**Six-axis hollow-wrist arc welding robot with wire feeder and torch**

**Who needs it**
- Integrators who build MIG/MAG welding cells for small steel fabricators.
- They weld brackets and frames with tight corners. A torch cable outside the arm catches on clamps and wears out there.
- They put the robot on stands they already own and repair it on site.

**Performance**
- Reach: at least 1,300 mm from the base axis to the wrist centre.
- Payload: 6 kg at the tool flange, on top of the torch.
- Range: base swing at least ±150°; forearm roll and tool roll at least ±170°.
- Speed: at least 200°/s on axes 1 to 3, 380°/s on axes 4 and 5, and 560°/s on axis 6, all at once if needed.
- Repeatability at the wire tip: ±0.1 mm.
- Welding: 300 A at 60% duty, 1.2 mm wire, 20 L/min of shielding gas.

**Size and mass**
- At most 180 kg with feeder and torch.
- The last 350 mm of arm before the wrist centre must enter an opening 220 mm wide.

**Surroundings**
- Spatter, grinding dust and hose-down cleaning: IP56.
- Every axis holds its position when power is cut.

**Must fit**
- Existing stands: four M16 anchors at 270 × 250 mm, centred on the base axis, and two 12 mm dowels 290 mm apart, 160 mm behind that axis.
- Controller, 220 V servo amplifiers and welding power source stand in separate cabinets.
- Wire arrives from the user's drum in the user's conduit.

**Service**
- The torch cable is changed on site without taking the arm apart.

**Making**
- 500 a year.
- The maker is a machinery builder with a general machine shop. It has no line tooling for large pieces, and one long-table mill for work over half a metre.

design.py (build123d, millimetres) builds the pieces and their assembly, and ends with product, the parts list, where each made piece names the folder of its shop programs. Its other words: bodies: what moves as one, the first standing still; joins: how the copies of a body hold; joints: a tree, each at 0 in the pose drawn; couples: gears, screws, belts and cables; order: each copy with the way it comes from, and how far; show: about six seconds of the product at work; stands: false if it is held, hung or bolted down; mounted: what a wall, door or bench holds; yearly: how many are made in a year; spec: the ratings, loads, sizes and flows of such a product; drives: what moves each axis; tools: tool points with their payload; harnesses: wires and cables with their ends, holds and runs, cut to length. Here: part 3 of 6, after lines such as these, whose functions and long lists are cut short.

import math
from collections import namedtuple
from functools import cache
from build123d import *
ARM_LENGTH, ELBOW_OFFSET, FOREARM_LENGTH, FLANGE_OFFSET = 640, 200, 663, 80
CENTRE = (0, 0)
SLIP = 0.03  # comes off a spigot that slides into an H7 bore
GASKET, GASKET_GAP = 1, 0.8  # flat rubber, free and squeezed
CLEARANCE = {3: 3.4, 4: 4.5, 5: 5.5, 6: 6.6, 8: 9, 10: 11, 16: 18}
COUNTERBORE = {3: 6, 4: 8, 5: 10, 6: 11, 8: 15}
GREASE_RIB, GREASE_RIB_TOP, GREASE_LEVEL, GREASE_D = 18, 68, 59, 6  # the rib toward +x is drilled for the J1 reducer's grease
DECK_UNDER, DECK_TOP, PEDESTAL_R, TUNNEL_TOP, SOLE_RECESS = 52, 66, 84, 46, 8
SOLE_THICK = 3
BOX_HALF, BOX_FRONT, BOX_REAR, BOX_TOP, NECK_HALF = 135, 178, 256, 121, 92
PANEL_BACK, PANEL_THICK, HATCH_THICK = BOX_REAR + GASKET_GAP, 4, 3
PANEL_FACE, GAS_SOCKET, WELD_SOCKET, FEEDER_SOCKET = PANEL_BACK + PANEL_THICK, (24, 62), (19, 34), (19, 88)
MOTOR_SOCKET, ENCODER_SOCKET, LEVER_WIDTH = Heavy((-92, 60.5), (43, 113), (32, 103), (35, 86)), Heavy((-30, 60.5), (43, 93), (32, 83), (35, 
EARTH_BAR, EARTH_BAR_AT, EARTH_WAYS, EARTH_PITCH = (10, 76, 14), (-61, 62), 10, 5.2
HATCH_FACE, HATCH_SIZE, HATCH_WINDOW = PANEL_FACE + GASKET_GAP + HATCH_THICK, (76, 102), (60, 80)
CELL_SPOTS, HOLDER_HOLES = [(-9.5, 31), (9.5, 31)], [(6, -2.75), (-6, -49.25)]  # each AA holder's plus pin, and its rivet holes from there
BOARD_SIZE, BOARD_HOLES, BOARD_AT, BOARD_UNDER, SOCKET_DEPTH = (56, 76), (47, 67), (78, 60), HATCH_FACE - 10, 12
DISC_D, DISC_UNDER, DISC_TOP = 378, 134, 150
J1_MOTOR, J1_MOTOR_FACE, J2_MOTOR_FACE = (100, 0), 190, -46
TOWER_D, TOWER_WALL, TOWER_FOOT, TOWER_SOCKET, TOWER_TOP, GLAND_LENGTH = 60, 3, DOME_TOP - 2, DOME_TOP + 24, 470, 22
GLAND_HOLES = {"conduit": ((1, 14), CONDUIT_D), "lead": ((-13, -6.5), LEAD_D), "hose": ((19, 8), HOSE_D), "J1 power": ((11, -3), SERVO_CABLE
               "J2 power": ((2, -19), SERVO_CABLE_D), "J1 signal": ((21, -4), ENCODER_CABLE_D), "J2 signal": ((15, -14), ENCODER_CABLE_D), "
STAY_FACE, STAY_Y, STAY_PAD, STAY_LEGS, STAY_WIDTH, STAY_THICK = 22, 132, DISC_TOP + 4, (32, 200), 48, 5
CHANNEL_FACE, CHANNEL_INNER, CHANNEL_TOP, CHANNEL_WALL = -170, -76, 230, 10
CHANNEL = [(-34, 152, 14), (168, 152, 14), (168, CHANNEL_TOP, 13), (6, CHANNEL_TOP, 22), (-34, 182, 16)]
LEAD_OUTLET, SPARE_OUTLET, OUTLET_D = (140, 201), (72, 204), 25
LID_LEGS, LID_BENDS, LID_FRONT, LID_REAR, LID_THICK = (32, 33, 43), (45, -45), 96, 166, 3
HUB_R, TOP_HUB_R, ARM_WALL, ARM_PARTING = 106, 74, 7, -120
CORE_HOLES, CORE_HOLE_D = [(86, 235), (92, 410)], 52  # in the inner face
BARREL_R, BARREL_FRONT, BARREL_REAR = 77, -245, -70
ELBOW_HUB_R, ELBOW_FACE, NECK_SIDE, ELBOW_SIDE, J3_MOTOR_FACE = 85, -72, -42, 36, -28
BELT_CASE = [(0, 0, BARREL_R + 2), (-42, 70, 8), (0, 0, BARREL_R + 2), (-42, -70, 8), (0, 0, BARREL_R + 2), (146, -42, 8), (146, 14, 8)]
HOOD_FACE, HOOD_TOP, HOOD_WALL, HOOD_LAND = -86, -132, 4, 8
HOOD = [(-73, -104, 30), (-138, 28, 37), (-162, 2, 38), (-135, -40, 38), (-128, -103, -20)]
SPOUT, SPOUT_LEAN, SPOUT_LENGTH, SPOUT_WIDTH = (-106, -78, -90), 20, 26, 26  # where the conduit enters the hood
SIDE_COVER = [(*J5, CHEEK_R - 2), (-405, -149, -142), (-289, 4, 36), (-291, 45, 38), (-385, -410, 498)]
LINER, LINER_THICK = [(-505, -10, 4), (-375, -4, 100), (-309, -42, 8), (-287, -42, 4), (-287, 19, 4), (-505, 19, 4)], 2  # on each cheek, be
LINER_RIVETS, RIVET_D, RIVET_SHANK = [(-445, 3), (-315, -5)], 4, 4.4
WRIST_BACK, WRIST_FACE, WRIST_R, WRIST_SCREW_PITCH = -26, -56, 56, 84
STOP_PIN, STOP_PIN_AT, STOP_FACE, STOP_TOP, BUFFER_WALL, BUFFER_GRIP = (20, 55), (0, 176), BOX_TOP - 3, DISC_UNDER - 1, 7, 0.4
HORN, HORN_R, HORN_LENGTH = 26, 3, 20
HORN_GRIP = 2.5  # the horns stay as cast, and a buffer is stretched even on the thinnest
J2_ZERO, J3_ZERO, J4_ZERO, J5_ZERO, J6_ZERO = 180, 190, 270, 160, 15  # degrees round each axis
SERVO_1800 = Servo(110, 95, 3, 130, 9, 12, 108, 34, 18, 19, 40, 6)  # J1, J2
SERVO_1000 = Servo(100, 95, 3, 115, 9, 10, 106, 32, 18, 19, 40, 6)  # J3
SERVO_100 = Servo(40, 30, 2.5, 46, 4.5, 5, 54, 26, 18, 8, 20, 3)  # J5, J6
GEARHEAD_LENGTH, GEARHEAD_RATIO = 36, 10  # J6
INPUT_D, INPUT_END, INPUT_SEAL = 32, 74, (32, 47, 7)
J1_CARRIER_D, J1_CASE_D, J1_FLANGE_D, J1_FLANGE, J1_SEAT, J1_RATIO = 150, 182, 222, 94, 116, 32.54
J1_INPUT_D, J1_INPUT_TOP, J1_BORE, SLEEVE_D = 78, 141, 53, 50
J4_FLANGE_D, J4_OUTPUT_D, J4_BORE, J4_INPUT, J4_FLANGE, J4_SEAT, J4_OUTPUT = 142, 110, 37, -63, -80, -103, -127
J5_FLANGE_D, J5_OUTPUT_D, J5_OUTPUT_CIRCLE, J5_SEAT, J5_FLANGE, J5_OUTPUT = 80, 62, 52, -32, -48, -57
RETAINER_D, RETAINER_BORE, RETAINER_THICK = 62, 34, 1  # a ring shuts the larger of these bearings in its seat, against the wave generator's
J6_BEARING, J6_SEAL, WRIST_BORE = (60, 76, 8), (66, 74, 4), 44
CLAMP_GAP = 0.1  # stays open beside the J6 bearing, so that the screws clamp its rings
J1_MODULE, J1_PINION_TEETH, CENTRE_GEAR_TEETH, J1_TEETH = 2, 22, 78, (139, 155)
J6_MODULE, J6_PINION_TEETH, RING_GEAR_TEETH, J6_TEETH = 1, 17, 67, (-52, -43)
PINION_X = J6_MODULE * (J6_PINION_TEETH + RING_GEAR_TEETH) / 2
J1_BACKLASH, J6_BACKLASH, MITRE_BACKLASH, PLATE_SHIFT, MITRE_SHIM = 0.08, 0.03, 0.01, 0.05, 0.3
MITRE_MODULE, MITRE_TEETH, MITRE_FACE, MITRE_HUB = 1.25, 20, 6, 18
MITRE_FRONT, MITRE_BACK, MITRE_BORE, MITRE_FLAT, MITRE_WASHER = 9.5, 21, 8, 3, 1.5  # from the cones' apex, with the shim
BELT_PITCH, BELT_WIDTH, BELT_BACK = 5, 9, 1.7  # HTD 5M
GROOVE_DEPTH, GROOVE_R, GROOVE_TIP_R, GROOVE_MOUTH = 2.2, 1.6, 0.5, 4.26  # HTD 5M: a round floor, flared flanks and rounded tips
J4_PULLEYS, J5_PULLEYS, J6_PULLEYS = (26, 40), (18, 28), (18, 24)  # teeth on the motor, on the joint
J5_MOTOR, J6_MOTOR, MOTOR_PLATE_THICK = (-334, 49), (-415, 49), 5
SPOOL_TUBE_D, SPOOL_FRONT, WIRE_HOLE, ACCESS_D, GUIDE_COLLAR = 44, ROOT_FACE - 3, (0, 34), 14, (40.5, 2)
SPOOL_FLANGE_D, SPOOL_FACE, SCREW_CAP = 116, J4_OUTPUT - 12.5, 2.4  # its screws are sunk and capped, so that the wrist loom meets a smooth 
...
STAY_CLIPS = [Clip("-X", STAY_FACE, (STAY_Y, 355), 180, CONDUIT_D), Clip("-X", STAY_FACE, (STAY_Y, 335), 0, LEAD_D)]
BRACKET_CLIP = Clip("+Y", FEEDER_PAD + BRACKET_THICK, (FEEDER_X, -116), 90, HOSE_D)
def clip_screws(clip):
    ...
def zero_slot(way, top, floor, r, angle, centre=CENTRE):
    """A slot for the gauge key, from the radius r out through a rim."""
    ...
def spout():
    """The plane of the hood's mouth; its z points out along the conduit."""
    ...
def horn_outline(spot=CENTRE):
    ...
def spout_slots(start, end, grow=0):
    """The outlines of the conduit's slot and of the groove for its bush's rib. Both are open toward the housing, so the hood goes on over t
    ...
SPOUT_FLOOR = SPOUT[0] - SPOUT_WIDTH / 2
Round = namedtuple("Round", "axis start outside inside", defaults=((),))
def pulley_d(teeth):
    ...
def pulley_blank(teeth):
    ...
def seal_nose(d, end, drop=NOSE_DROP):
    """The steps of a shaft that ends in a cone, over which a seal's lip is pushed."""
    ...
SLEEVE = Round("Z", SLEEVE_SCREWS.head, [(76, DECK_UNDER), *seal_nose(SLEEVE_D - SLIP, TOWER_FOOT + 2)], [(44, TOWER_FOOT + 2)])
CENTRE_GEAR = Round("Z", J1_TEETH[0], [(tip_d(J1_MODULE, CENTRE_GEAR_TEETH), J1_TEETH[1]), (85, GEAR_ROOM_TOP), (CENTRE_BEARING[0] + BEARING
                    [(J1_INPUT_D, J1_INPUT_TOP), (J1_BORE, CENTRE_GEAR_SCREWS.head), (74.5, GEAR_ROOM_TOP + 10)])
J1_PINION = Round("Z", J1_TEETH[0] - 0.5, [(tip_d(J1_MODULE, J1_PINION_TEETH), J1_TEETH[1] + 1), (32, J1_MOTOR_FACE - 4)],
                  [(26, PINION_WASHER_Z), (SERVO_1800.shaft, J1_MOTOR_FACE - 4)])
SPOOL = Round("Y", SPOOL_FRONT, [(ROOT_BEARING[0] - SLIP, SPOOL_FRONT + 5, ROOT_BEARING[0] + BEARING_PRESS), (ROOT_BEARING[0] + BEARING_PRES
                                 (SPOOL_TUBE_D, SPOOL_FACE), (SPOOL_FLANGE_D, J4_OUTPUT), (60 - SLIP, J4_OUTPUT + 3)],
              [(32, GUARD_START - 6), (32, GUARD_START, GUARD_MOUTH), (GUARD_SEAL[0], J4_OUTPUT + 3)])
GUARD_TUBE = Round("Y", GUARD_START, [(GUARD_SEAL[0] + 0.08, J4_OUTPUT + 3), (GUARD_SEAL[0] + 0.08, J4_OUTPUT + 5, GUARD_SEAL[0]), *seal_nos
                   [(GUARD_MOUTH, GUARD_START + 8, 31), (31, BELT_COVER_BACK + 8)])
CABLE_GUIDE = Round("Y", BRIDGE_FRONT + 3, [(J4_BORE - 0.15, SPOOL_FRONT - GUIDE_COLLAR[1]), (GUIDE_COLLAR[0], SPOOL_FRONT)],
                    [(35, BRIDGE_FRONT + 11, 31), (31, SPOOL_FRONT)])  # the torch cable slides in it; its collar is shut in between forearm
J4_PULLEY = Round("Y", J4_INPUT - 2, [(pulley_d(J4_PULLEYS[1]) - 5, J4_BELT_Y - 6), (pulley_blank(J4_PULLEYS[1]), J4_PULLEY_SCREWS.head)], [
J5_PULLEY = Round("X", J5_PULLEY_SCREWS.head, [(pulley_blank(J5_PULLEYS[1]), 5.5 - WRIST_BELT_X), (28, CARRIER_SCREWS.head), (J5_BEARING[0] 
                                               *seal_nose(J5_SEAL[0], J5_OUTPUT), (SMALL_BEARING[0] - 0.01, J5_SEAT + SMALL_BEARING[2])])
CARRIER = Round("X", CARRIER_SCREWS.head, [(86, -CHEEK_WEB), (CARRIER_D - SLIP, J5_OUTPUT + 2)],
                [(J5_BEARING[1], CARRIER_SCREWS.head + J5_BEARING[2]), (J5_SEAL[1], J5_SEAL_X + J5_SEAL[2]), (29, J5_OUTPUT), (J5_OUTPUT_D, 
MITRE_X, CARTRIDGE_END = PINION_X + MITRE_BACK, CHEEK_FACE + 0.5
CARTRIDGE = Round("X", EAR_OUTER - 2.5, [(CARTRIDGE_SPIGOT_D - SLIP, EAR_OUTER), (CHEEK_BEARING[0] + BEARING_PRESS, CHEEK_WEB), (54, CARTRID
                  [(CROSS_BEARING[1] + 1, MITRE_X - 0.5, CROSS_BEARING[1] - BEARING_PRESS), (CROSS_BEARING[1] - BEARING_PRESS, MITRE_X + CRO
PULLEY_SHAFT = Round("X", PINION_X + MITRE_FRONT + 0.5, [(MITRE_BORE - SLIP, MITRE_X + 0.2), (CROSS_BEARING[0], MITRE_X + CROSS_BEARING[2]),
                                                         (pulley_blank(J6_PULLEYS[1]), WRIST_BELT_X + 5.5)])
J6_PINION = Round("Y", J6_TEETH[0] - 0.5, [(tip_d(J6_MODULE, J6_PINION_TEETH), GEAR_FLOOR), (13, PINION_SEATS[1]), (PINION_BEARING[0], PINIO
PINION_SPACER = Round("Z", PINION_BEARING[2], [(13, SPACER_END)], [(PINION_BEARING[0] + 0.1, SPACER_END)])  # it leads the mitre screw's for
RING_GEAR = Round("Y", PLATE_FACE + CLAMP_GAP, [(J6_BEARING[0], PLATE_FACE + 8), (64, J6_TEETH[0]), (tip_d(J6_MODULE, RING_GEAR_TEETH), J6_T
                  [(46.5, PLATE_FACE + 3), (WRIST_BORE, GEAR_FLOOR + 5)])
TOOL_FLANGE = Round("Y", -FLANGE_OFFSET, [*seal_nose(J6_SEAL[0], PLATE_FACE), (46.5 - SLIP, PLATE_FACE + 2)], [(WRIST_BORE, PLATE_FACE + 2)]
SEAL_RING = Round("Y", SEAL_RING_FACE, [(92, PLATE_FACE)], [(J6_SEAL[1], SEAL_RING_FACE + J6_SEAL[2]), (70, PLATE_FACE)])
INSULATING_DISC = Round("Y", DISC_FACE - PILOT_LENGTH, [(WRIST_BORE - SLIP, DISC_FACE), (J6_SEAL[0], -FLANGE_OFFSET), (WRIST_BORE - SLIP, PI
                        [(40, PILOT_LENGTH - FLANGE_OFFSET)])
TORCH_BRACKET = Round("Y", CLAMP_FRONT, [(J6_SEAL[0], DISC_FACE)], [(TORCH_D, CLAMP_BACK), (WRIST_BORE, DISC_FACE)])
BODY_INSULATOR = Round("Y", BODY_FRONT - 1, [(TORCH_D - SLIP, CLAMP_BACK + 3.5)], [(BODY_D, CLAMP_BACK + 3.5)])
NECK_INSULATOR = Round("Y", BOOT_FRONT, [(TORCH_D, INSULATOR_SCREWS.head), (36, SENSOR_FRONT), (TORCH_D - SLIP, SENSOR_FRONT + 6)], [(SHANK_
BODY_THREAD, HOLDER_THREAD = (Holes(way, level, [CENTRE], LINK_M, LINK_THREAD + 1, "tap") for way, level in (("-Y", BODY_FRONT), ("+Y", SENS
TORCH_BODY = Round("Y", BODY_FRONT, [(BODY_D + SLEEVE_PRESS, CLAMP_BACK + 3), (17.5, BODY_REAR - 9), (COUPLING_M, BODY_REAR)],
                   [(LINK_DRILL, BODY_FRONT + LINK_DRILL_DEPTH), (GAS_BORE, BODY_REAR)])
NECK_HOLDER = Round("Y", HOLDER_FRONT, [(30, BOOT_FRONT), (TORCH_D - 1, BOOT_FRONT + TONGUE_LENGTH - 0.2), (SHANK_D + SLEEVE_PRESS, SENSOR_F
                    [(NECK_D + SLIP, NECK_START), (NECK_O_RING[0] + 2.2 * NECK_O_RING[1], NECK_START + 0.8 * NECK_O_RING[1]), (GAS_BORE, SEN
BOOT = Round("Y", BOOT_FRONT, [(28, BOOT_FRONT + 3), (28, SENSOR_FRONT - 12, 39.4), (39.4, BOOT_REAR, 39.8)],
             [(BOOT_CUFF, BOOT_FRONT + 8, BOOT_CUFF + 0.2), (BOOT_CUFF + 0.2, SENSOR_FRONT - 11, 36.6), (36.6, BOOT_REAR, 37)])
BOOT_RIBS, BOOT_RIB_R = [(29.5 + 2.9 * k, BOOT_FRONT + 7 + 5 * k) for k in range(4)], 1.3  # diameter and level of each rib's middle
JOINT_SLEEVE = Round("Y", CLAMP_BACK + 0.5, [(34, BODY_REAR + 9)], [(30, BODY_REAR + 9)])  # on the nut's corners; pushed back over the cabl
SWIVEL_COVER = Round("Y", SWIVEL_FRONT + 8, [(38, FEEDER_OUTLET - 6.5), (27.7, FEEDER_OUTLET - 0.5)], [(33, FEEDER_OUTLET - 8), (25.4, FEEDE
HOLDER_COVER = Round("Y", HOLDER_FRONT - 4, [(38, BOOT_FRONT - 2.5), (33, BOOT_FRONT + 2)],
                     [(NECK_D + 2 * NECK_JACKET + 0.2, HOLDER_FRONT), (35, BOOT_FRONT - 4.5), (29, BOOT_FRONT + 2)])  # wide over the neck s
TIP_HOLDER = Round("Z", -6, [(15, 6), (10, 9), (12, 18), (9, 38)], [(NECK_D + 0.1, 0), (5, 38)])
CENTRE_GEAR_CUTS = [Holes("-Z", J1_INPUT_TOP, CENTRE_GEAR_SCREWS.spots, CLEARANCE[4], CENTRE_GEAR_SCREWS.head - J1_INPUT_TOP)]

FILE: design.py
SPOOL_CUTS = [tapped(ROOT_SCREWS), Holes("-Y", SPOOL_FRONT, [WIRE_HOLE], GROMMET_D, 20), Holes("-Y", SPOOL_FRONT, [ROOT_DOWEL_AT], ROOT_DOWEL[0], ROOT_DOWEL[1] - ROOT_DOWEL_OUT, "ream"),
              sunk(SPOOL_SCREWS, SPOOL_FACE), Holes("+Y", J4_OUTPUT, SPOOL_SCREWS.spots, CLEARANCE[5], J4_OUTPUT - SPOOL_SCREWS.head)]
CARRIER_CUTS = [cleared(CARRIER_SCREWS), cleared(J5_OUTPUT_SCREWS), tapped(RETAINER_SCREWS)]
TOOL_FLANGE_CUTS = [sunk(FLANGE_SCREWS, -FLANGE_OFFSET), cleared(FLANGE_SCREWS), tapped(TOOL_SCREWS), Holes("-Y", -FLANGE_OFFSET, TOOL_DOWEL, 4, 7, "ream"),
                    zero_slot("-Y", -FLANGE_OFFSET, SEAL_RING_FACE - 2, 29, J6_ZERO)]
SEAL_RING_CUTS = [sunk(SEAL_RING_SCREWS, SEAL_RING_FACE), cleared(SEAL_RING_SCREWS), zero_slot("-Y", SEAL_RING_FACE, SEAL_RING_FACE + 1.5, 39, J6_ZERO)]
BEARING_PLATE_CUTS = [
    Seat("-Y", PLATE_FACE, PLATE_FACE + CLAMP_GAP, 93), Seat("-Y", PLATE_FACE, WRIST_FACE + 2.5, 70), Seat("-Y", PLATE_FACE, PLATE_FACE + J6_BEARING[2], J6_BEARING[1], fit=True),
    sunk(J6_PLATE_CORNER_SCREWS, PLATE_FACE), cleared(J6_PLATE_CORNER_SCREWS), tapped(SEAL_RING_SCREWS, 1)]
CLAMP_OUTLINE = oblong(-BAR_WIDTH / 2, BAR_WIDTH / 2, BAR_UNDER, CLAMP_TOP, 5)
TORCH_BRACKET_CUTS = [
    Holes("-Y", RING_FACE, TOOL_SCREWS.spots, TOOL_BUSH.collar_d, TOOL_SCREWS.head + TOOL_BUSH.collar - RING_FACE, "sink"),
    Holes("-Y", CLAMP_FRONT, SENSOR_SCREWS.spots, CLEARANCE[4], CLAMP_BACK - CLAMP_FRONT), Holes("-Y", CLAMP_FRONT, SENSOR_DOWEL, 3, 5, "ream"),
    Holes("+Y", DISC_FACE, TOOL_SCREWS.spots, TOOL_BUSH.d, 6), Holes("+Y", DISC_FACE, TOOL_DOWEL, 4, 6.5, "ream"), sunk(SENSOR_SCREWS, CLAMP_BACK),
    Pocket("-X", -BAR_WIDTH / 2, BAR_WIDTH / 2 + 0.5, oblong(CLAMP_BACK, RING_FACE, BAR_TOP, CLAMP_TOP + 20, 6.5)), TORCH_SET_SCREW]
DISC_CUTS = [Holes("-Y", DISC_FACE, TOOL_SCREWS.spots, TOOL_BUSH.d, -FLANGE_OFFSET - DISC_FACE), Holes("-Y", DISC_FACE, TOOL_DOWEL, 4, -FLANGE_OFFSET - DISC_FACE, "ream")]
NECK_INSULATOR_CUTS = [Pocket("-Y", BOOT_FRONT, BOOT_FRONT + TONGUE_LENGTH, oblong(-TONGUE / 2, TONGUE / 2, -20, 20, 5)), cleared(INSULATOR_SCREWS),
                       Holes("-Y", INSULATOR_SCREWS.head, INSULATOR_DOWEL, 3, SENSOR_FRONT - INSULATOR_SCREWS.head, "ream")]
NECK_HOLDER_CUTS = [
    *(Pocket("+Y", BOOT_FRONT + TONGUE_LENGTH, BOOT_FRONT, oblong(*sorted((s * TONGUE / 2, s * 28)), -18, 18, 6.5)) for s in (1, -1)),
    Slit("+Y", HOLDER_FRONT + PINCH_LENGTH + SLIT, HOLDER_FRONT + PINCH_LENGTH, 63, (-50, -31.5), (50, -31.5)),
    sunk(NECK_SCREW, -15), cleared(NECK_SCREW), tapped(NECK_SCREW, 4.5), Slit("-X", -SLIT / 2, SLIT / 2, 40, (HOLDER_FRONT + 2, -38), (HOLDER_FRONT + 2, -21.5)),
    Holes("+Z", 15, [(0, KEY_Y)], KEY_PIN[0], 10, "ream")]
TORCH_BODY_CUTS = [Pocket(way, s * BODY_D / 2, s * BODY_FLATS / 2, oblong(-12, 12, CLAMP_BACK + 4, BODY_REAR - 9.5, 3.2)) for way, s in (("+Z", 1), ("-Z", -1))]
TIP_THREAD, GAS_HOLES = Holes("+Z", 38, [CENTRE], 6, 10, "tap"), Holes("+X", 4.5, [(0, 22)], 2, 9)  # M6 contact tip
PULLEY_SHAFT_THREAD = Holes("-X", PULLEY_SHAFT.start, [CENTRE], 3, 8, "tap")
PINION_THREAD = Holes("+Y", -MITRE_FRONT - 0.5, [CENTRE], 3, 8, "tap")
PULLEY_SHAFT_FLAT = Pocket("+Z", MITRE_BORE / 2, MITRE_FLAT, oblong(PINION_X, MITRE_X - 0.5, -8, 8, 3))
PINION_FLAT = Pocket("+Z", MITRE_BORE / 2, MITRE_FLAT, oblong(-8, 8, 0.5 - MITRE_BACK, 0, 3))


def contour(start, steps, side):
    """The corners (diameter, level) along the outside (side 1) or the bore (side -1), with a lead-in on each outer corner."""
    points, level = [], start
    for k, (d, end, *cone) in enumerate(steps):
        last = cone[0] if cone else d
        rises = [side * (d - steps[k - 1][::2][-1]) if k else 9, side * (last - steps[k + 1][0]) if k + 1 < len(steps) else 9]
        first, second = (0.3 if rise > 1.9 and end - level > 1.5 else 0 for rise in rises)
        points += [(d - 2 * side * first, level), (d, level + first), (last, end - second), (last - 2 * side * second, end)]
        level = end
    return list(dict.fromkeys(points))


def turn(blank):
    """Revolves a turned blank into the part that is being built."""
    outside = contour(blank.start, blank.outside, 1)
    inside = contour(blank.start, blank.inside, -1) or [(0, blank.start), (0, outside[-1][1])]
    section = Face(Wire.make_polygon([point(blank.axis, level, (0, d / 2)) for d, level in outside + inside[::-1]]))
    revolve(section, Axis((0, 0, 0), point(blank.axis, 1)))


def turned(blank, cuts=()):
    with BuildPart() as piece:
        turn(blank)
        machine(cuts)
    return piece.part


def flank(module, teeth, backlash):
    """(radius, half the tooth's angle) at the root and at three points up an involute flank."""
    pitch, pressure = module * teeth / 2, math.radians(20)
    base, root, tip = pitch * math.cos(pressure), pitch - 1.25 * module, pitch + 1.02 * module
    half = (math.pi * module - 2 * backlash) / (4 * pitch) + math.tan(pressure) - pressure
    low = max(base, root + 0.1 * module)
    radii = (root, low, (3 * low + 2 * tip) / 5, tip)
    return [(r, half - math.tan(math.acos(min(base / r, 1))) + math.acos(min(base / r, 1))) for r in radii]


def cut_teeth(axis, module, teeth, backlash, start, end):
    """Hobs spur teeth into the part that is being built; one tooth points along the first axis across."""
    edges, side = [], flank(module, teeth, backlash)
    for k in range(teeth):
        up, down, following = ([Vector(r, 0).rotate(Axis.Z, math.degrees(math.tau * n / teeth + s * a)) for r, a in side] for n, s in ((k, -1), (k, 1), (k + 1, -1)))
        edges += [Edge.make_line(up[0], up[1]), Edge.make_three_point_arc(*up[1:]), Edge.make_line(up[3], down[3]),
                  Edge.make_three_point_arc(*down[:0:-1]), Edge.make_line(down[1], down[0]), Edge.make_line(down[0], following[0])]
    gaps = across(axis, start) * Face(Wire.make_circle(side[-1][0] + 1), [Wire(edges)])
    extrude(gaps, end - start, dir=point(axis, 1), mode=Mode.SUBTRACT)


def pulley_outline(teeth):
    """The circles of a timing pulley's rim: a tip, a floor and a tip for each groove."""
    tips_d, floors_d = pulley_d(teeth) - 2 * GROOVE_TIP_R, pulley_d(teeth) - 2 * (GROOVE_DEPTH - GROOVE_R)
    half = math.degrees(math.asin(GROOVE_MOUTH / tips_d))
    grooves = zip(ring(tips_d, teeth, start=-half), ring(floors_d, teeth), ring(tips_d, teeth, start=half))
    return [(*spot, r) for groove in grooves for spot, r in zip(groove, (GROOVE_TIP_R, -GROOVE_R, GROOVE_TIP_R))]


def cut_grooves(axis, teeth, start, end):
    """Mills a timing pulley's rim into the part that is being built."""
    waste = across(axis, start) * Face(Wire.make_circle(pulley_blank(teeth) / 2 + 0.5), [wrap(pulley_outline(teeth))])
    extrude(waste, end - start, dir=point(axis, 1), mode=Mode.SUBTRACT)


def key(servo, start, end, play=0):
    """A motor shaft's parallel key (DIN 6885), on its +x side; with play, the keyway."""
    return block((0, servo.shaft / 2 + 0.4 * servo.key + play), (-servo.key / 2, servo.key / 2), (start, end))


def make_j1_sleeve():
    return turned(SLEEVE, [cleared(SLEEVE_SCREWS)])


def make_cable_tower():
    with BuildPart() as tower:
        with BuildSketch(across("Z", TOWER_FOOT)):
            Circle(TOWER_D / 2)
            pierce([CENTRE], TOWER_D - 2 * TOWER_WALL)
        extrude(amount=TOWER_TOP - TOWER_FOOT)
    return tower.part


def make_centre_gear():
    with BuildPart() as gear:
        turn(CENTRE_GEAR)
        machine(CENTRE_GEAR_CUTS)
        cut_teeth("Z", J1_MODULE, CENTRE_GEAR_TEETH, J1_BACKLASH, *J1_TEETH)
    return gear.part


def make_j1_pinion():
    with BuildPart() as pinion:
        turn(J1_PINION)
        add(key(SERVO_1800, J1_PINION.start, J1_MOTOR_FACE, 0.4), mode=Mode.SUBTRACT)
        cut_teeth("Z", J1_MODULE, J1_PINION_TEETH, J1_BACKLASH, J1_PINION.start, J1_PINION.outside[0][1])
    return pinion.part


def make_j4_spool():
    return turned(SPOOL, SPOOL_CUTS)


def make_guard_tube():
    return turned(GUARD_TUBE)


def make_cable_guide():
    return turned(CABLE_GUIDE)


def make_j4_pulley():
    with BuildPart() as pulley:
        turn(J4_PULLEY)
        machine([cleared(J4_PULLEY_SCREWS)])
        cut_grooves("Y", J4_PULLEYS[1], J4_PULLEY.outside[0][1], J4_PULLEY_SCREWS.head)
    return pulley.part


def make_j5_pulley():
    with BuildPart() as pulley:
        turn(J5_PULLEY)
        machine([cleared(J5_PULLEY_SCREWS)])
        cut_grooves("X", J5_PULLEYS[1], J5_PULLEY.start, J5_PULLEY.outside[0][1])
    return pulley.part


def make_j5_carrier():
    return turned(CARRIER, CARRIER_CUTS)


def make_bevel_cartridge():
    return turned(CARTRIDGE, [cleared(CARTRIDGE_SCREWS)])


def make_pinion_spacer():
    return turned(PINION_SPACER)


def make_j6_pulley_shaft():
    with BuildPart() as shaft:
        turn(PULLEY_SHAFT)
        machine([PULLEY_SHAFT_THREAD, PULLEY_SHAFT_FLAT])
        cut_grooves("X", J6_PULLEYS[1], PULLEY_SHAFT.outside[-2][1], PULLEY_SHAFT.outside[-1][1])
    return shaft.part


def make_j6_pinion():
    with BuildPart() as pinion:
        turn(J6_PINION)
        machine([PINION_THREAD, PINION_FLAT])
        cut_teeth("Y", J6_MODULE, J6_PINION_TEETH, J6_BACKLASH, J6_PINION.start, J6_PINION.outside[0][1])
    return pinion.part


def make_j6_ring_gear():
    with BuildPart() as gear:
        turn(RING_GEAR)
        machine([tapped(FLANGE_SCREWS)])
        cut_teeth("Y", J6_MODULE, RING_GEAR_TEETH, J6_BACKLASH, *J6_TEETH)
    return gear.part


def make_bearing_plate():
    with BuildPart() as plate:
        add(prism(WRIST_OUTLINE, "Y", PLATE_FACE, WRIST_FACE))
        add(rod("Y", WRIST_FACE, WRIST_FACE + 2.5, PLATE_SPIGOT_D - 2 * PLATE_SHIFT))
        machine(BEARING_PLATE_CUTS)
    return plate.part


def make_seal_ring():
    return turned(SEAL_RING, SEAL_RING_CUTS)


def make_tool_flange():
    return turned(TOOL_FLANGE, TOOL_FLANGE_CUTS)


# ================================================================ torch
INSULATOR_OUTLINE = oblong(FEEDER_X - 38, FEEDER_X + 38, 97, 173, 5)
INSULATOR_HOLES = [Seat("+Z", FEEDER_FLOOR, BRACKET_TOP, CLEARANCE[6], spot) for spot in FEEDER_SCREWS.spots]


def make_insulating_disc():
    return turned(INSULATING_DISC, DISC_CUTS)


def make_feeder_insulator():
    with BuildPart() as plate:
        add(prism(INSULATOR_OUTLINE, "Z", BRACKET_TOP, FEEDER_FLOOR))
        machine(INSULATOR_HOLES)
    return plate.part


def make_torch_bracket():  # ring, channel and clamp are one piece
    with BuildPart() as bracket:
        turn(TORCH_BRACKET)
        add(rod("Y", CLAMP_FRONT, RING_FACE, 80) - prism(CLAMP_OUTLINE, "Y", CLAMP_FRONT, RING_FACE), mode=Mode.SUBTRACT)
        machine(TORCH_BRACKET_CUTS)
    return bracket.part


def make_body_insulator():
    return turned(BODY_INSULATOR)


def make_neck_insulator():
    return turned(NECK_INSULATOR, NECK_INSULATOR_CUTS)


def make_torch_body():
    return turned(TORCH_BODY, [BODY_THREAD, *TORCH_BODY_CUTS])


def make_neck_holder():
    return turned(NECK_HOLDER, [HOLDER_THREAD, *NECK_HOLDER_CUTS])


def make_torch_boot():
    with BuildPart() as boot:
        turn(BOOT)
        for d, level in BOOT_RIBS:
            with Locations(across("Y", level)):
                Torus(d / 2, BOOT_RIB_R)
    return boot.part


def make_joint_sleeve():
    return turned(JOINT_SLEEVE)


def make_swivel_cover():
    return turned(SWIVEL_COVER)


def make_holder_cover():
    return turned(HOLDER_COVER)


NECK_KEY = Pocket("+Z", NECK_D / 2, KEY_FLOOR, [(0, y, KEY_PIN[0] / 2) for y in (KEY_Y - 0.5, NECK_START + 4)])  # it slides over the holder's key pin


def swan_tube(d, bore, start=NECK_START, beyond=0):
    """A tube along the neck's middle line."""
    with BuildPart() as tube:
        with BuildLine(Plane.YZ) as path:
            Line((start, 0), (NECK_START - NECK_STRAIGHT, 0))
            bend = CenterArc((NECK_START - NECK_STRAIGHT, -NECK_R), NECK_R, 90, NECK_BEND)
            Line(bend @ 1, bend @ 1 + (bend % 1) * (NECK_END + beyond))
        with BuildSketch(across("Y", start)):
            Circle(d / 2)
            pierce([CENTRE], bore)
        sweep(path=path.wire())
    return tube.part


def make_swan_neck():
    tube = swan_tube(NECK_D, NECK_D - 2 * NECK_WALL)
    with BuildPart() as neck:
        add(tube)
        machine([NECK_KEY])
    return neck.part


def make_tip_holder():
    return turned(TIP_HOLDER, [TIP_THREAD, GAS_HOLES])


# ================================================================ sheet pieces and the board
def pierce(spots, d):
    """Round holes in the sketch that is being built."""
    with Locations(*spots):
        Circle(d / 2, mode=Mode.SUBTRACT)


def folded(legs, bends, thick):
    """The edge of a bent strip: flat legs, and bends (degrees, + up) with an inner radius of one thickness."""
    at, heading, edges = Vector(0, thick / 2), Vector(1, 0), []
    for leg, bend in zip(legs, (*bends, 0)):
        edges.append(Edge.make_line(at, at + heading * leg))
        at += heading * leg
        if bend:
            radius = heading.rotate(Axis.Z, math.copysign(90, bend)) * (1.5 * thick)
            edges.append(Edge.make_tangent_arc(at, heading, at + radius - radius.rotate(Axis.Z, bend)))
            at, heading = edges[-1] @ 1, heading.rotate(Axis.Z, bend)
    with BuildSketch() as section:
        trace(edges, thick)
    return section.face()


def make_sole_plate():
    with BuildPart() as plate:
        with BuildSketch(across("Z", SOLE_SCREWS.head)):
            make_face(wrap(CABLE_ROOM, 11).edges())
            pierce(SOLE_SCREWS.spots, CLEARANCE[4])
        extrude(amount=SOLE_THICK)
    return plate.part


PANEL_SIZE, PANEL_THREADS = (2 * BOX_HALF - 6, BOX_TOP - 2), [*SOCKET_SCREWS.spots, *HATCH_SCREWS.spots, *EARTH_BAR_SCREWS.spots]


def make_connector_panel():
    with BuildPart() as panel:
        with BuildSketch(across("Y", PANEL_FACE)):
            with Locations(BOX_MIDDLE):
                RectangleRounded(*PANEL_SIZE, 5)
            for socket in (MOTOR_SOCKET, ENCODER_SOCKET):
                with Locations(socket.at):
                    RectangleRounded(*socket.window, 2, mode=Mode.SUBTRACT)
            with Locations(BOARD_AT):
                RectangleRounded(*HATCH_WINDOW, 3, mode=Mode.SUBTRACT)
            pierce(PANEL_SCREWS.spots, CLEARANCE[5])
            pierce(PANEL_THREADS, SOCKET_SCREWS.m)
            for spot, d in ((GAS_SOCKET, 12), (WELD_SOCKET, 24), (FEEDER_SOCKET, 20)):
                pierce([spot], d + 0.3)
        extrude(amount=PANEL_THICK)
    return panel.part


def make_battery_hatch():  # the board comes out with it
    with BuildPart() as hatch:
        with BuildSketch(across("Y", HATCH_FACE)):
            with Locations(BOARD_AT):
                RectangleRounded(*HATCH_SIZE, 8)
            pierce(HATCH_SCREWS.spots, CLEARANCE[4])
            pierce(BOARD_SCREWS.spots, 4.2)
        extrude(amount=HATCH_THICK)
    return hatch.part


def gasket(outside, inside, screws):
    """Flat rubber between two outlines, on the face that the screws go into."""
    with BuildPart() as piece:
        with BuildSketch(across(screws.way, screws.face)):
            add(outside)
            add(inside, mode=Mode.SUBTRACT)
            pierce(screws.spots, CLEARANCE[screws.m])
        extrude(amount=GASKET, dir=WAYS[screws.way])
    return piece.part


def pad(size, centre, r):
    return Face(wrap([(*spot, r) for spot in four(size[0] - 2 * r, size[1] - 2 * r, centre)]))


def opening(outline, land, screws):
    """What a cover's gasket leaves free."""
    return Face(wrap(outline, -land)) - [Face(Wire.make_circle(6, Plane((*spot, 0)))) for spot in screws.spots]


def make_panel_gasket():
    return gasket(pad(PANEL_SIZE, BOX_MIDDLE, 5), pad((2 * BOX_HALF - 36, BOX_TOP - 25), BOX_MIDDLE, 8), PANEL_SCREWS)


def make_hatch_gasket():
    return gasket(pad(HATCH_SIZE, BOARD_AT, 8), pad(HATCH_WINDOW, BOARD_AT, 3), HATCH_SCREWS)


def make_sole_gasket():
    return gasket(Face(wrap(CABLE_ROOM, 11)), Face(wrap(CABLE_ROOM)), SOLE_SCREWS)


def make_side_gasket():
    return gasket(Face(wrap(SIDE_COVER)), opening(SIDE_COVER, CHEEK_RIM, LEFT_COVER_SCREWS), LEFT_COVER_SCREWS)


def make_belt_cover_gasket():
    return gasket(Face(wrap(BELT_CASE)), opening(BELT_CASE, 6, BELT_COVER_SCREWS), BELT_COVER_SCREWS)


def make_hood_gasket():
    outside, inside = (Face(wrap(oblong(-220, BARREL_REAR - inset, low, 80, 3))) for inset, low in ((0, -82), (HOOD_LAND, -64)))
    return gasket(Face(wrap(HOOD)) & outside, (opening(HOOD, HOOD_LAND, HOOD_SCREWS) & inside) - pad((60, 30), (-85, -70), 3), HOOD_SCREWS)


def make_j1_buffer():
    with BuildPart() as buffer:
        with BuildSketch():
            Circle(STOP_PIN[0] / 2 + BUFFER_WALL)
            pierce([CENTRE], STOP_PIN[0] - BUFFER_GRIP)
        extrude(amount=STOP_TOP - STOP_FACE)
    return buffer.part


@cache
def make_horn_buffer():
    with BuildPart() as buffer:
        with BuildSketch():
            make_face(wrap(horn_outline(), BUFFER_WALL).edges())
            make_face(wrap(horn_outline(), -HORN_GRIP / 2).edges(), mode=Mode.SUBTRACT)
        extrude(amount=HORN_LENGTH)
    return buffer.part


def make_j5_retainer():
    with BuildPart() as retainer:
        with BuildSketch(across("X", RETAINER_SCREWS.head)):
            Circle(RETAINER_D / 2)
            pierce([CENTRE], RETAINER_BORE)
            pierce(RETAINER_SCREWS.spots, CLEARANCE[RETAINER_SCREWS.m])
            pierce(J5_OUTPUT_SCREWS.spots, COUNTERBORE[J5_OUTPUT_SCREWS.m] + 0.5)
        extrude(amount=RETAINER_THICK)
    return retainer.part

def make_channel_plate():
    with BuildPart() as plate:
        with BuildSketch(across("X", CHANNEL_SCREWS.head)):
            make_face(wrap(corners(CHANNEL)).edges())
            with Locations(*CHANNEL_SCREWS.spots):
                Circle(6.5)
            pierce(CHANNEL_SCREWS.spots, CLEARANCE[4])
            pierce([LEAD_OUTLET, SPARE_OUTLET], OUTLET_D)
        extrude(amount=CHANNEL_FACE - CHANNEL_SCREWS.head)
    return plate.part


LID_CORNER = (CHANNEL_FACE, LID_FRONT, LID_SCREWS.face)
STAY_CORNER = (STAY_FACE + 2 * STAY_THICK + STAY_LEGS[0], STAY_Y - STAY_WIDTH / 2, STAY_PAD)
BRACKET_CORNER = (FEEDER_X + BRACKET_WIDTH / 2, FEEDER_PAD, BRACKET_TOP - 2 * BRACKET_THICK - BRACKET_LEGS[0])


def make_channel_lid():
    section = Plane(LID_CORNER, x_dir=(1, 0, 0), z_dir=(0, -1, 0)) * folded(LID_LEGS, LID_BENDS, LID_THICK)
    with BuildPart() as lid:
        extrude(section, LID_REAR - LID_FRONT, dir=(0, 1, 0))
        machine([cleared(LID_SCREWS)])
    return lid.part


def make_cable_stay():
    section = Plane(STAY_CORNER, x_dir=(-1, 0, 0), z_dir=(0, 1, 0)) * folded(STAY_LEGS, (90,), STAY_THICK)
    with BuildPart() as stay:
        extrude(section, STAY_WIDTH, dir=(0, 1, 0))
        machine([cleared(STAY_SCREWS), *(tapped(clip_screws(clip)) for clip in STAY_CLIPS)])
    return stay.part


def make_feeder_bracket():
    section = Plane(BRACKET_CORNER, x_dir=(0, 0, 1), z_dir=(-1, 0, 0)) * folded(BRACKET_LEGS, (90,), BRACKET_THICK)
    with BuildPart() as bracket:
        extrude(section, BRACKET_WIDTH, dir=(-1, 0, 0))
        machine([cleared(FEEDER_BRACKET_SCREWS), cleared(FEEDER_SCREWS)._replace(d=FEEDER_BUSH.d), tapped(clip_screws(BRACKET_CLIP))])
    return bracket.part


@cache
def make_motor_plate():  # the slots tension the belt
    with BuildPart() as plate:
        with BuildSketch(across("X", 0)):
            make_face(wrap(oblong(-23, 23, -39.5, 21.5, 5)).edges())
            pierce([CENTRE], SERVO_100.pilot + 0.3)
            pierce(WRIST_MOTOR_HOLES, 4)
            with Locations(*MOTOR_PLATE_SLOTS):
                SlotCenterToCenter(4, CLEARANCE[5], mode=Mode.SUBTRACT)
        extrude(amount=MOTOR_PLATE_THICK)
    return plate.part


@cache
def make_fork_liner():
    with BuildPart() as liner:
        with BuildSketch(across("X", 0)):
            make_face(wrap(corners(LINER)).edges())
            pierce(LINER_RIVETS, RIVET_SHANK)
        extrude(amount=LINER_THICK / 2, both=True)
    return liner.part


GUARD_HALF = SERVO_1000.square / 2 + 1
MOTOR_GUARD = Round("X", ELBOW_SIDE, [(166, ELBOW_SIDE + 10), (166, ELBOW_SIDE + 18, 162)], [(96, ELBOW_SIDE + 18)])
MOTOR_GUARD_CUTS = [Pocket("+X", ELBOW_SIDE + 18, ELBOW_SIDE, oblong(-GUARD_HALF, GUARD_HALF, -GUARD_HALF, GUARD_HALF, 7)),
                    Pocket("+X", ELBOW_SIDE + 18, ELBOW_SIDE, oblong(-14, 14, GUARD_HALF - 12, GUARD_HALF + 8, 4.5)),  # it comes off over the motor's socket
                    sunk(GUARD_SCREWS, ELBOW_SIDE + 18), cleared(GUARD_SCREWS)]


def make_j3_motor_guard():
    return turned(MOTOR_GUARD, MOTOR_GUARD_CUTS)


def make_battery_board():
    with BuildPart() as board:
        with BuildSketch():
            Rectangle(*BOARD_SIZE)
            pierce(four(*BOARD_HOLES), 3.2)
            pierce([(x + a, y + b) for x, y in CELL_SPOTS for a, b in HOLDER_HOLES], 2.6)
        extrude(amount=1.6)
    return board.part


# ================================================================ bought pieces, drawn simply to their sizes
PLAY = 0.1  # between the parts of one unit


@cache
def make_cap_screw(m, length):  # ISO 4762
    head, socket = {3: (5.5, 2.5), 4: (7, 3), 5: (8.5, 4), 6: (10, 5), 8: (13, 6), 10: (16, 8)}[m]
    with BuildPart() as screw:
        turn(Round("Z", -length, [(m, 0), (head, m)]))
        with BuildSketch(across("Z", m)):
            RegularPolygon(socket / 2, 6, major_radius=False)
        extrude(amount=-0.55 * m, mode=Mode.SUBTRACT)
    return screw.part


@cache
def make_set_screw(m, length):  # ISO 4026
    with BuildPart() as screw:
        turn(Round("Z", -length, [(m, 0)]))
        with BuildSketch():
            RegularPolygon(m / 4, 6, major_radius=False)
        extrude(amount=-0.45 * m, mode=Mode.SUBTRACT)
    return screw.part


@cache
def make_ring(bore, outside, width):  # washers, bushes, dowels and caps
    with BuildPart() as piece:
        with BuildSketch():
            Circle(outside / 2)
            if bore:
                pierce([CENTRE], bore)
        extrude(amount=width)
    return piece.part


def make_dowel(d, length):  # ISO 8734
    return turned(Round("Z", 0, [(d - 1, 2, d), (d, length - 2), (d, length, d - 1)]))


@cache
def make_lip_seal(bore, outside, width):
    return turned(Round("Z", 0, [(outside, width)], [(bore, 1.2), (bore + 3, width)]))


def make_o_ring(bore, cord):
    with BuildPart() as seal:
        Torus((bore + cord) / 2, cord / 2)
    return seal.part


def race(bore, outside, width, play):
    """The line between a bearing's rings; the rolling elements are drawn with the inner ring."""
    land, crest = (bore + (outside - bore) * share + play for share in (0.32, 0.6))
    return [(land + 10 * play, 0.3 * width - play / 2), (crest, 0.7 * width + play / 2), (land + 10 * play, width)]


@cache
def make_inner_ring(bore, outside, width):
    return turned(Round("Z", 0, race(bore, outside, width, 0), [(bore, width)]))


@cache
def make_outer_ring(bore, outside, width):
    return turned(Round("Z", 0, [(outside, width)], race(bore, outside, width, PLAY)))


def seal_groove(axis, level, o_ring, centre=CENTRE):
    """Cuts the groove for an O-ring (bore, cord) into a face."""
    bore, cord = o_ring
    add(rod(axis, level, level + 0.8 * cord, bore + 2.4 * cord, centre) - rod(axis, level, level + cord, bore - 0.4 * cord, centre), mode=Mode.SUBTRACT)


def spigot(d, seat, end, o_ring):
    """The steps of a reducer's spigot, with the groove for its O-ring."""
    bore, cord = o_ring
    return [(d - SLIP, seat + CASE_GROOVE - 0.66 * cord), (bore, seat + CASE_GROOVE + 0.66 * cord), (d - SLIP, end)]


# ---------------------------------------------------------------- servo motors: flange on z = 0, shaft up, sockets toward +y
def servo_section(servo):
    """The frame's section, fluted at the corners for the screws; the large frames are ribbed."""
    with BuildSketch() as section:
        Rectangle(servo.square, servo.square)
        Circle(0.575 * servo.square, mode=Mode.INTERSECT)
        pierce(ring(servo.circle, 4, start=45), 2.2 * servo.hole)
        if servo.square > 60:
            pierce([*four(servo.square + 2, 0.32 * servo.square), *four(0.32 * servo.square, servo.square + 2)], 7)
    return section.face()


def socket_place(servo, which):
    """The middle of a socket's mouth: 0 for power and brake, 1 for the encoder."""
    return Vector(0, servo.square / 2 + (6, 0)[which], -(servo.stator - 12, servo.stator + servo.brake + servo.encoder / 2)[which])


def rotor_steps(servo, play):
    core, tail = servo.square / 2 + 6 * play, servo.shaft + 4 + play
    return [(tail, 10 - servo.stator - play), (core, -servo.flange - 6 + play), (tail, servo.pilot_high + (0 if play else 1))]


@cache
def make_stator(servo):
    section = servo_section(servo)
    with BuildPart() as stator:
        with BuildSketch():
            RectangleRounded(servo.square, servo.square, 0.06 * servo.square)
            pierce(ring(servo.circle, 4, start=45), servo.hole)
        extrude(amount=-servo.flange)
        extrude(section, servo.stator, dir=(0, 0, -1))
        add(rod("Z", 0, servo.pilot_high, servo.pilot - SLIP))
        mouth = socket_place(servo, 0)
        add(prism(oblong(-11, 11, mouth.Z - 11, mouth.Z + 11, 3), "Y", servo.square / 2 - 1, mouth.Y))
        add(turned(Round("Z", -servo.stator, rotor_steps(servo, PLAY))), mode=Mode.SUBTRACT)
    return stator.part


@cache
def make_rotor(servo):
    with BuildPart() as rotor:
        turn(Round("Z", -servo.stator - servo.brake - 6, [*rotor_steps(servo, 0), (servo.shaft - 0.02, servo.shaft_long)]))
        add(key(servo, 0.35 * servo.shaft_long, servo.shaft_long - 1))
        machine(shaft_thread(servo))
    return rotor.part


def shaft_thread(servo):
    return [Holes("+Z", servo.shaft_long, [CENTRE], 6, 16, "tap")] if servo.shaft > 14 else []


@cache
def make_brake(servo):
    section = across("Z", -servo.stator) * servo_section(servo)
    with BuildPart() as brake:
        extrude(section, servo.brake, dir=(0, 0, -1))
        end, head = -servo.stator - servo.brake, 0.07 * servo.square
        if servo.square > 40:
            add([rod("Z", end, end - 0.6 * head, head, spot) for spot in ring(0.92 * servo.square, 4, start=27)])  # the tie screws' heads
        add(rod("Z", 0, -200, servo.shaft + 5), mode=Mode.SUBTRACT)
    return brake.part


@cache
def make_encoder(servo):
    top, mouth = -servo.stator - servo.brake, socket_place(servo, 1)
    with BuildPart() as encoder:
        add(crowned(rod("Z", top, top - servo.encoder, 0.76 * servo.square), "Z", top - servo.encoder, 3))
        add(prism(oblong(-9, 9, mouth.Z - 8, mouth.Z + 8, 2), "Y", 8, mouth.Y))
        add(rod("Z", top, top - 7, servo.shaft + 5), mode=Mode.SUBTRACT)
    return encoder.part


def make_gearhead_case():
    with BuildPart() as case:
        add(rod("Z", 0, -GEARHEAD_LENGTH, 37))
        for turn_by, start, end in ((45, 0, -5), (135, -GEARHEAD_LENGTH, 9 - GEARHEAD_LENGTH)):
            ears = ring(SERVO_100.circle, 2, start=turn_by)
            add(prism([(0, 0, 19), (*ears[0], 3.7), (0, 0, 19), (*ears[1], 3.7)], "Z", start, end))
            add([rod("Z", start, end, 4 if start else SERVO_100.hole, ear) for ear in ears], mode=Mode.SUBTRACT)
        add(rod("Z", 0, SERVO_100.pilot_high, SERVO_100.pilot - SLIP))
        add([rod("Z", -GEARHEAD_LENGTH, 3 - GEARHEAD_LENGTH, SERVO_100.pilot), rod("Z", -GEARHEAD_LENGTH, 3, 16 + PLAY), rod("Z", -12 - PLAY, -4 + PLAY, 28 + PLAY)], mode=Mode.SUBTRACT)
    return case.part


def make_gearhead_output():
    with BuildPart() as output:
        turn(Round("Z", -12, [(28, -4), (16, 3.5), (SERVO_100.shaft - 0.02, SERVO_100.shaft_long)]))
        add(key(SERVO_100, 7, SERVO_100.shaft_long - 1))
    return output.part


def make_gearhead_sun():
    with BuildPart() as sun:
        turn(Round("Z", 4 - GEARHEAD_LENGTH, [(16, -12 - PLAY)], [(SERVO_100.shaft, -12 - PLAY)]))
        add(key(SERVO_100, -GEARHEAD_LENGTH, 0, 0.2), mode=Mode.SUBTRACT)
    return sun.part


# ---------------------------------------------------------------- reducers
# O-rings (bore, cord), each squeezed a fifth, and all but the ports' inside their bolt circles.
J1_O_RING, J2_O_RING, J3_O_RING, CASE_GROOVE = (178, 2.5), (156, 2.5), (126, 2.5), 8
CARRIER_O_RING, SLEEVE_O_RING, HUB_O_RING, PORT_O_RING = (90, 2), (SLEEVE_D, 2), (26, 2), (12, 2)


def make_j1_carrier():
    with BuildPart() as carrier:
        turn(Round("Z", DECK_TOP, [(J1_CARRIER_D - SLIP, 90), (164, 120), (J1_CARRIER_D, DISC_UNDER)], [(J1_BORE, 104 - PLAY), (J1_INPUT_D + 8 + PLAY, 112 + PLAY), (J1_INPUT_D + PLAY, DISC_UNDER)]))
        machine([tapped(J1_CARRIER_SCREWS), Holes("-Z", DECK_TOP, [J1_PORT], GREASE_D, DISC_UNDER - DECK_TOP)])
        seal_groove("Z", DECK_TOP, CARRIER_O_RING)
        seal_groove("Z", DECK_TOP, PORT_O_RING, J1_PORT)
    return carrier.part


def make_j1_case():
    return turned(Round("Z", 76, [(J1_CASE_D, J1_FLANGE), (J1_FLANGE_D, J1_SEAT), *spigot(J1_CASE_D, J1_SEAT, DISC_UNDER, J1_O_RING)],
                        [(J1_CARRIER_D + 1, 90 - PLAY), (164 + PLAY, 120 + PLAY), (J1_CARRIER_D + 1, DISC_UNDER)]), [cleared(J1_CASE_SCREWS)])


def make_j1_input():
    return turned(Round("Z", 104, [(J1_INPUT_D + 8, 112), (J1_INPUT_D - SLIP, J1_INPUT_TOP)], [(J1_BORE, J1_INPUT_TOP)]), [tapped(CENTRE_GEAR_SCREWS)])


def make_cycloidal_case(unit, screws, o_ring):
    return turned(Round("X", unit.front, [(unit.case_d, unit.flange), (unit.flange_d, unit.seat), *spigot(unit.case_d, unit.seat, unit.back, o_ring)],
                        [(unit.output_d + 1, unit.front + 12 - PLAY), (unit.output_d + 8 + PLAY, unit.back - 12 + PLAY), (unit.output_d + 1, unit.back)]), [cleared(screws)])


def make_cycloidal_output(unit, screws, port, motor_face):
    with BuildPart() as output:
        turn(Round("X", unit.output, [(unit.output_d - SLIP, unit.front + 12), (unit.output_d + 8, unit.back - 12), (unit.output_d, unit.back + 2)], [(20, motor_face - INPUT_END - PLAY), (INPUT_D + PLAY, unit.back + 2)]))
        machine([tapped(screws), Holes("-X", unit.output, [port], GREASE_D, unit.back + 2 - unit.output)])
        seal_groove("X", unit.output, HUB_O_RING)
        seal_groove("X", unit.output, PORT_O_RING, port)
    return output.part


@cache
def make_input_gear():  # in the motor's frame
    with BuildPart() as shaft:
        turn(Round("Z", 4, seal_nose(INPUT_SEAL[0], INPUT_END)))
        add([rod("Z", 0, SERVO_1800.shaft_long + 1, SERVO_1800.shaft), key(SERVO_1800, 0, SERVO_1800.shaft_long + 1, 0.4)], mode=Mode.SUBTRACT)
        machine([sunk(INPUT_SCREW, INPUT_END), cleared(INPUT_SCREW)])
    return shaft.part


def make_j4_case():
    return turned(Round("Y", J4_SEAT, [(J4_FLANGE_D - SLIP, J4_FLANGE), (116, J4_FLANGE + 7)],
                        [(101, J4_SEAT + 5 - PLAY), (J4_OUTPUT_D + PLAY, J4_SEAT + 17 + PLAY), (46, J4_FLANGE + 7)]), [cleared(J4_CASE_SCREWS)])


def make_j4_output():
    return turned(Round("Y", J4_OUTPUT, [(J4_OUTPUT_D, J4_SEAT - 1), (100, J4_SEAT + 5), (J4_OUTPUT_D, J4_SEAT + 17)],
                        [(60, J4_OUTPUT + 4), (45 + PLAY, J4_OUTPUT + 9 - PLAY), (80 + PLAY, J4_OUTPUT + 21 + PLAY), (45 + PLAY, J4_SEAT + 17)]), [tapped(SPOOL_SCREWS)])


def make_j4_wave_generator():
    return turned(Round("Y", J4_OUTPUT + 5, [(45, J4_OUTPUT + 9), (80, J4_OUTPUT + 21), (45, J4_FLANGE + 7.5), (52 - SLIP, J4_INPUT)], [(J4_BORE, J4_INPUT)]), [tapped(J4_PULLEY_SCREWS, 1)])


def make_j5_case():
    return turned(Round("X", J5_FLANGE, [(J5_FLANGE_D - SLIP, J5_SEAT)], [(57, J5_FLANGE + 3 - PLAY), (J5_OUTPUT_D + PLAY, J5_SEAT - 4 + PLAY), (26 + PLAY, J5_SEAT)]), [cleared(J5_CASE_SCREWS)])


def make_j5_output():
    return turned(Round("X", J5_OUTPUT, [(J5_OUTPUT_D - SLIP, J5_FLANGE - 0.5), (56, J5_FLANGE + 3), (J5_OUTPUT_D, J5_SEAT - 4)],
                        [(26 + PLAY, J5_FLANGE - 2 - PLAY), (42 + PLAY, J5_FLANGE + 6 + PLAY), (26 + PLAY, J5_SEAT - 4)]), [tapped(J5_OUTPUT_SCREWS, 1)])


def make_j5_wave_generator():
    return turned(Round("X", J5_OUTPUT, [(26, J5_FLANGE - 2), (42, J5_FLANGE + 6), (26, J5_SEAT - 1)], [(8, J5_SEAT - 1)]), [tapped(J5_PULLEY_SCREWS)])


# ---------------------------------------------------------------- stock pulleys, belts and mitre gears
@cache
def make_motor_pulley(servo, teeth):  # z = 0 in the belt's middle plane
    d, half = pulley_d(teeth), BELT_WIDTH / 2 + 0.5
    with BuildPart() as pulley:
        turn(Round("Z", -half - 1, [(d + 4, -half), (pulley_blank(teeth), half), (d + 4, half + 1)], [(servo.shaft, half + 1)]))
        cut_grooves("Z", teeth, -half, half)
        add([key(servo, -10, 10, 0.2), rod("X", 0, d, 4)], mode=Mode.SUBTRACT)
    return pulley.part


def make_belt(axis, level, centres, teeth):  # its back, which lies on the pulleys' tips
    path = [(*centre, pulley_d(n) / 2 + 0.02) for centre, n in zip(centres, teeth)]
    with BuildPart() as belt:
        with BuildSketch(across(axis, level)):
            make_face(wrap(path, BELT_BACK).edges())
            make_face(wrap(path).edges(), mode=Mode.SUBTRACT)
        extrude(amount=BELT_WIDTH / 2, both=True)
    return belt.part


@cache
def make_mitre_gear():  # the cones' apex is the origin
    pitch_r, slant, back = MITRE_MODULE * MITRE_TEETH / 2, math.sqrt(0.5), MITRE_BACK - MITRE_SHIM
    back_cone, virtual = Plane((0, 0, 2 * pitch_r), x_dir=(slant, 0, -slant), z_dir=(slant, 0, slant)), MITRE_TEETH / slant
    side = [(r, math.pi / virtual - a) for r, a in flank(MITRE_MODULE, virtual, MITRE_BACKLASH)]
    side.append((side[-1][0] + 0.6, side[-1][1]))
    gap = [back_cone.from_local_coords((r * math.cos(a), s * r * math.sin(a))) for s, half in ((1, side), (-1, side[::-1])) for r, a in half]
    crown, heel = (Vector(pitch_r + rise * slant, pitch_r - rise * slant) for rise in (MITRE_MODULE, -2.2 * MITRE_MODULE))
    toe = crown * (1 - MITRE_FACE * slant / pitch_r)
    with BuildPart() as gear:
        with BuildSketch(Plane.XZ):
            Polygon((0, MITRE_FRONT), (toe.X + toe.Y - MITRE_FRONT, MITRE_FRONT), toe, crown, heel, (MITRE_HUB / 2, heel.Y), (MITRE_HUB / 2, back - 1), (7, back - 1), (7, back), (0, back), align=None)
        revolve(axis=Axis.Z)
        tooth_gap = Solid.make_loft([Wire.make_polygon([p * share for p in gap]) for share in (0.55, 1.1)], ruled=True)
        with PolarLocations(0, MITRE_TEETH):
            add(tooth_gap, mode=Mode.SUBTRACT)
        add(rod("Z", 0, back, MITRE_BORE) - block((MITRE_FLAT + 0.02, 5), (-5, 5), (0, MITRE_BACK - 1)), mode=Mode.SUBTRACT)
    return gear.part


# ---------------------------------------------------------------- fittings
def clip_loop(d):
    """The middle of a P-clip's loop, from its screw."""
    return Vector(d / 2 + 9, 0, d / 2 + 3)


@cache
def make_p_clip(d):  # DIN 3016
    loop = clip_loop(d)
    with BuildPart() as clip:
        add(prism(oblong(-6, 8, -6, 6, 2), "Z", 0, 2))
        add(prism([(6.2, 1.6, 1.4), (loop.X, loop.Z, d / 2 + 2)], "Y", -6, 6))
        add([rod("Y", -6, 6, d, (loop.X, loop.Z)), rod("Z", 0, 2, CLEARANCE[5])], mode=Mode.SUBTRACT)
    return clip.part


def make_grommet(bore, seat, wall):
    return turned(Round("Z", -wall - 2, [(seat + 2, -wall), (seat, 0), (seat + 6, 4)], [(bore, 4)] if bore else ()))


def make_tower_gland():  # slit to each hole; the tower squeezes it shut round the jackets
    plug = Round("Z", TOWER_TOP - GLAND_LENGTH, [(TOWER_D - 2 * TOWER_WALL + 0.8, TOWER_TOP), (TOWER_D + 2, TOWER_TOP + 3)])
    return turned(plug, [Holes("+Z", TOWER_TOP + 3, [spot], d, GLAND_LENGTH + 3) for spot, d in GLAND_HOLES.values()])


def make_conduit_bush():  # shut in between the hood and the housing
    with BuildPart() as bush:
        add([prism(outline, "X", HOOD_FACE - GASKET, SPOUT_FLOOR) for outline in spout_slots(-SPOUT_LENGTH, -1, 0.2)])
        add(spout() * rod("Z", 0, -SPOUT_LENGTH, CHANNEL_CLIP.d), mode=Mode.SUBTRACT)
    return bush.part


def make_core_plug():  # its bead catches behind the wall
    return turned(Round("Z", -ARM_WALL - 3, [(CORE_HOLE_D - 1, -ARM_WALL, CORE_HOLE_D + 1.5), (CORE_HOLE_D, 0), (CORE_HOLE_D + 4, 1)]), [Seat("-Z", -ARM_WALL - 3, -2, CORE_HOLE_D - 6)])


@cache
def make_bush(bush, m):  # z = 0 under the screw's head
    bores = [(m + 0.1, 0), (bush.collar_d - 1.8, bush.cup)] if bush.cup else [(m + 0.1, 0)]
    return turned(Round("Z", -bush.collar - bush.length, [(bush.d - 0.2, -bush.collar), (bush.collar_d - 0.2, bush.cup)], bores))


@cache
def make_push_rivet():  # it also seals its hole into the belt room
    return turned(Round("Z", -10, [(RIVET_D - 1, -8, RIVET_SHANK), (RIVET_SHANK, 0), (9, 1.5, 7)]))


STANDOFF_THREAD = Holes("+Z", 10, [CENTRE], 3, 7, "tap")


@cache
def make_standoff():
    return turned(Round("Z", 0, [(4.2, STANDOFF_THREAD.top)]), [STANDOFF_THREAD])


@cache
def make_eye_bolt():  # DIN 580 M8
    with BuildPart() as bolt:
        turn(Round("Z", -EYE_BOLT.length, [(EYE_BOLT.m, 0), (20, 6, 16)]))
        with Locations((0, 0, 19)):
            Torus(14, 3.5, rotation=(90, 0, 0))
    return bolt.part


def make_heavy_socket(size):  # the housing with its insert and its two locking levers
    half = size.window[1] / 2
    with BuildPart() as socket:
        with BuildSketch():
            RectangleRounded(*size.flange, 4)
            pierce(four(*size.holes), CLEARANCE[4])
        extrude(amount=4)
        for s in (1, -1):
            add(prism([(s * 14, 14, 5), (s * (half - 4), 26, 4)], "X", -LEVER_WIDTH / 2, LEVER_WIDTH / 2) - block((-23, 23), (-60, 60), (16, 40)))
        add([prism(oblong(-20, 20, -half - 3, half + 3, 4), "Z", 0, 28), prism(oblong(-17, 17, 1 - half, half - 1, 3), "Z", 0, -SOCKET_DEPTH)])
        add(prism(oblong(-17, 17, 1 - half, half - 1, 3), "Z", 16, 28), mode=Mode.SUBTRACT)
    return socket.part


def make_round_socket(d, bore):
    return turned(Round("Z", -SOCKET_DEPTH, [(d, 0), (d + 7, 4), (d + 2, 16)]), [Holes("+Z", 16, [CENTRE], bore, 12)])


def make_panel_nut(d):
    return make_hex_nut(d, d + 5, 4)


def make_earth_bar():
    wide, long, high = EARTH_BAR
    with BuildPart() as bar:
        with BuildSketch():
            RectangleRounded(wide, long, 2)
            pierce(ring(long - 10, 2, start=90), CLEARANCE[4])
        extrude(amount=3)
        with BuildSketch():
            Rectangle(wide, EARTH_WAYS * EARTH_PITCH + 2)
        extrude(amount=high)
    return bar.part


def feeder_motor_outline():
    return [(*corner, 10) for corner in four(FEEDER_MOTOR_SIZE - 20, FEEDER_MOTOR_SIZE - 20, FEEDER_MOTOR)]
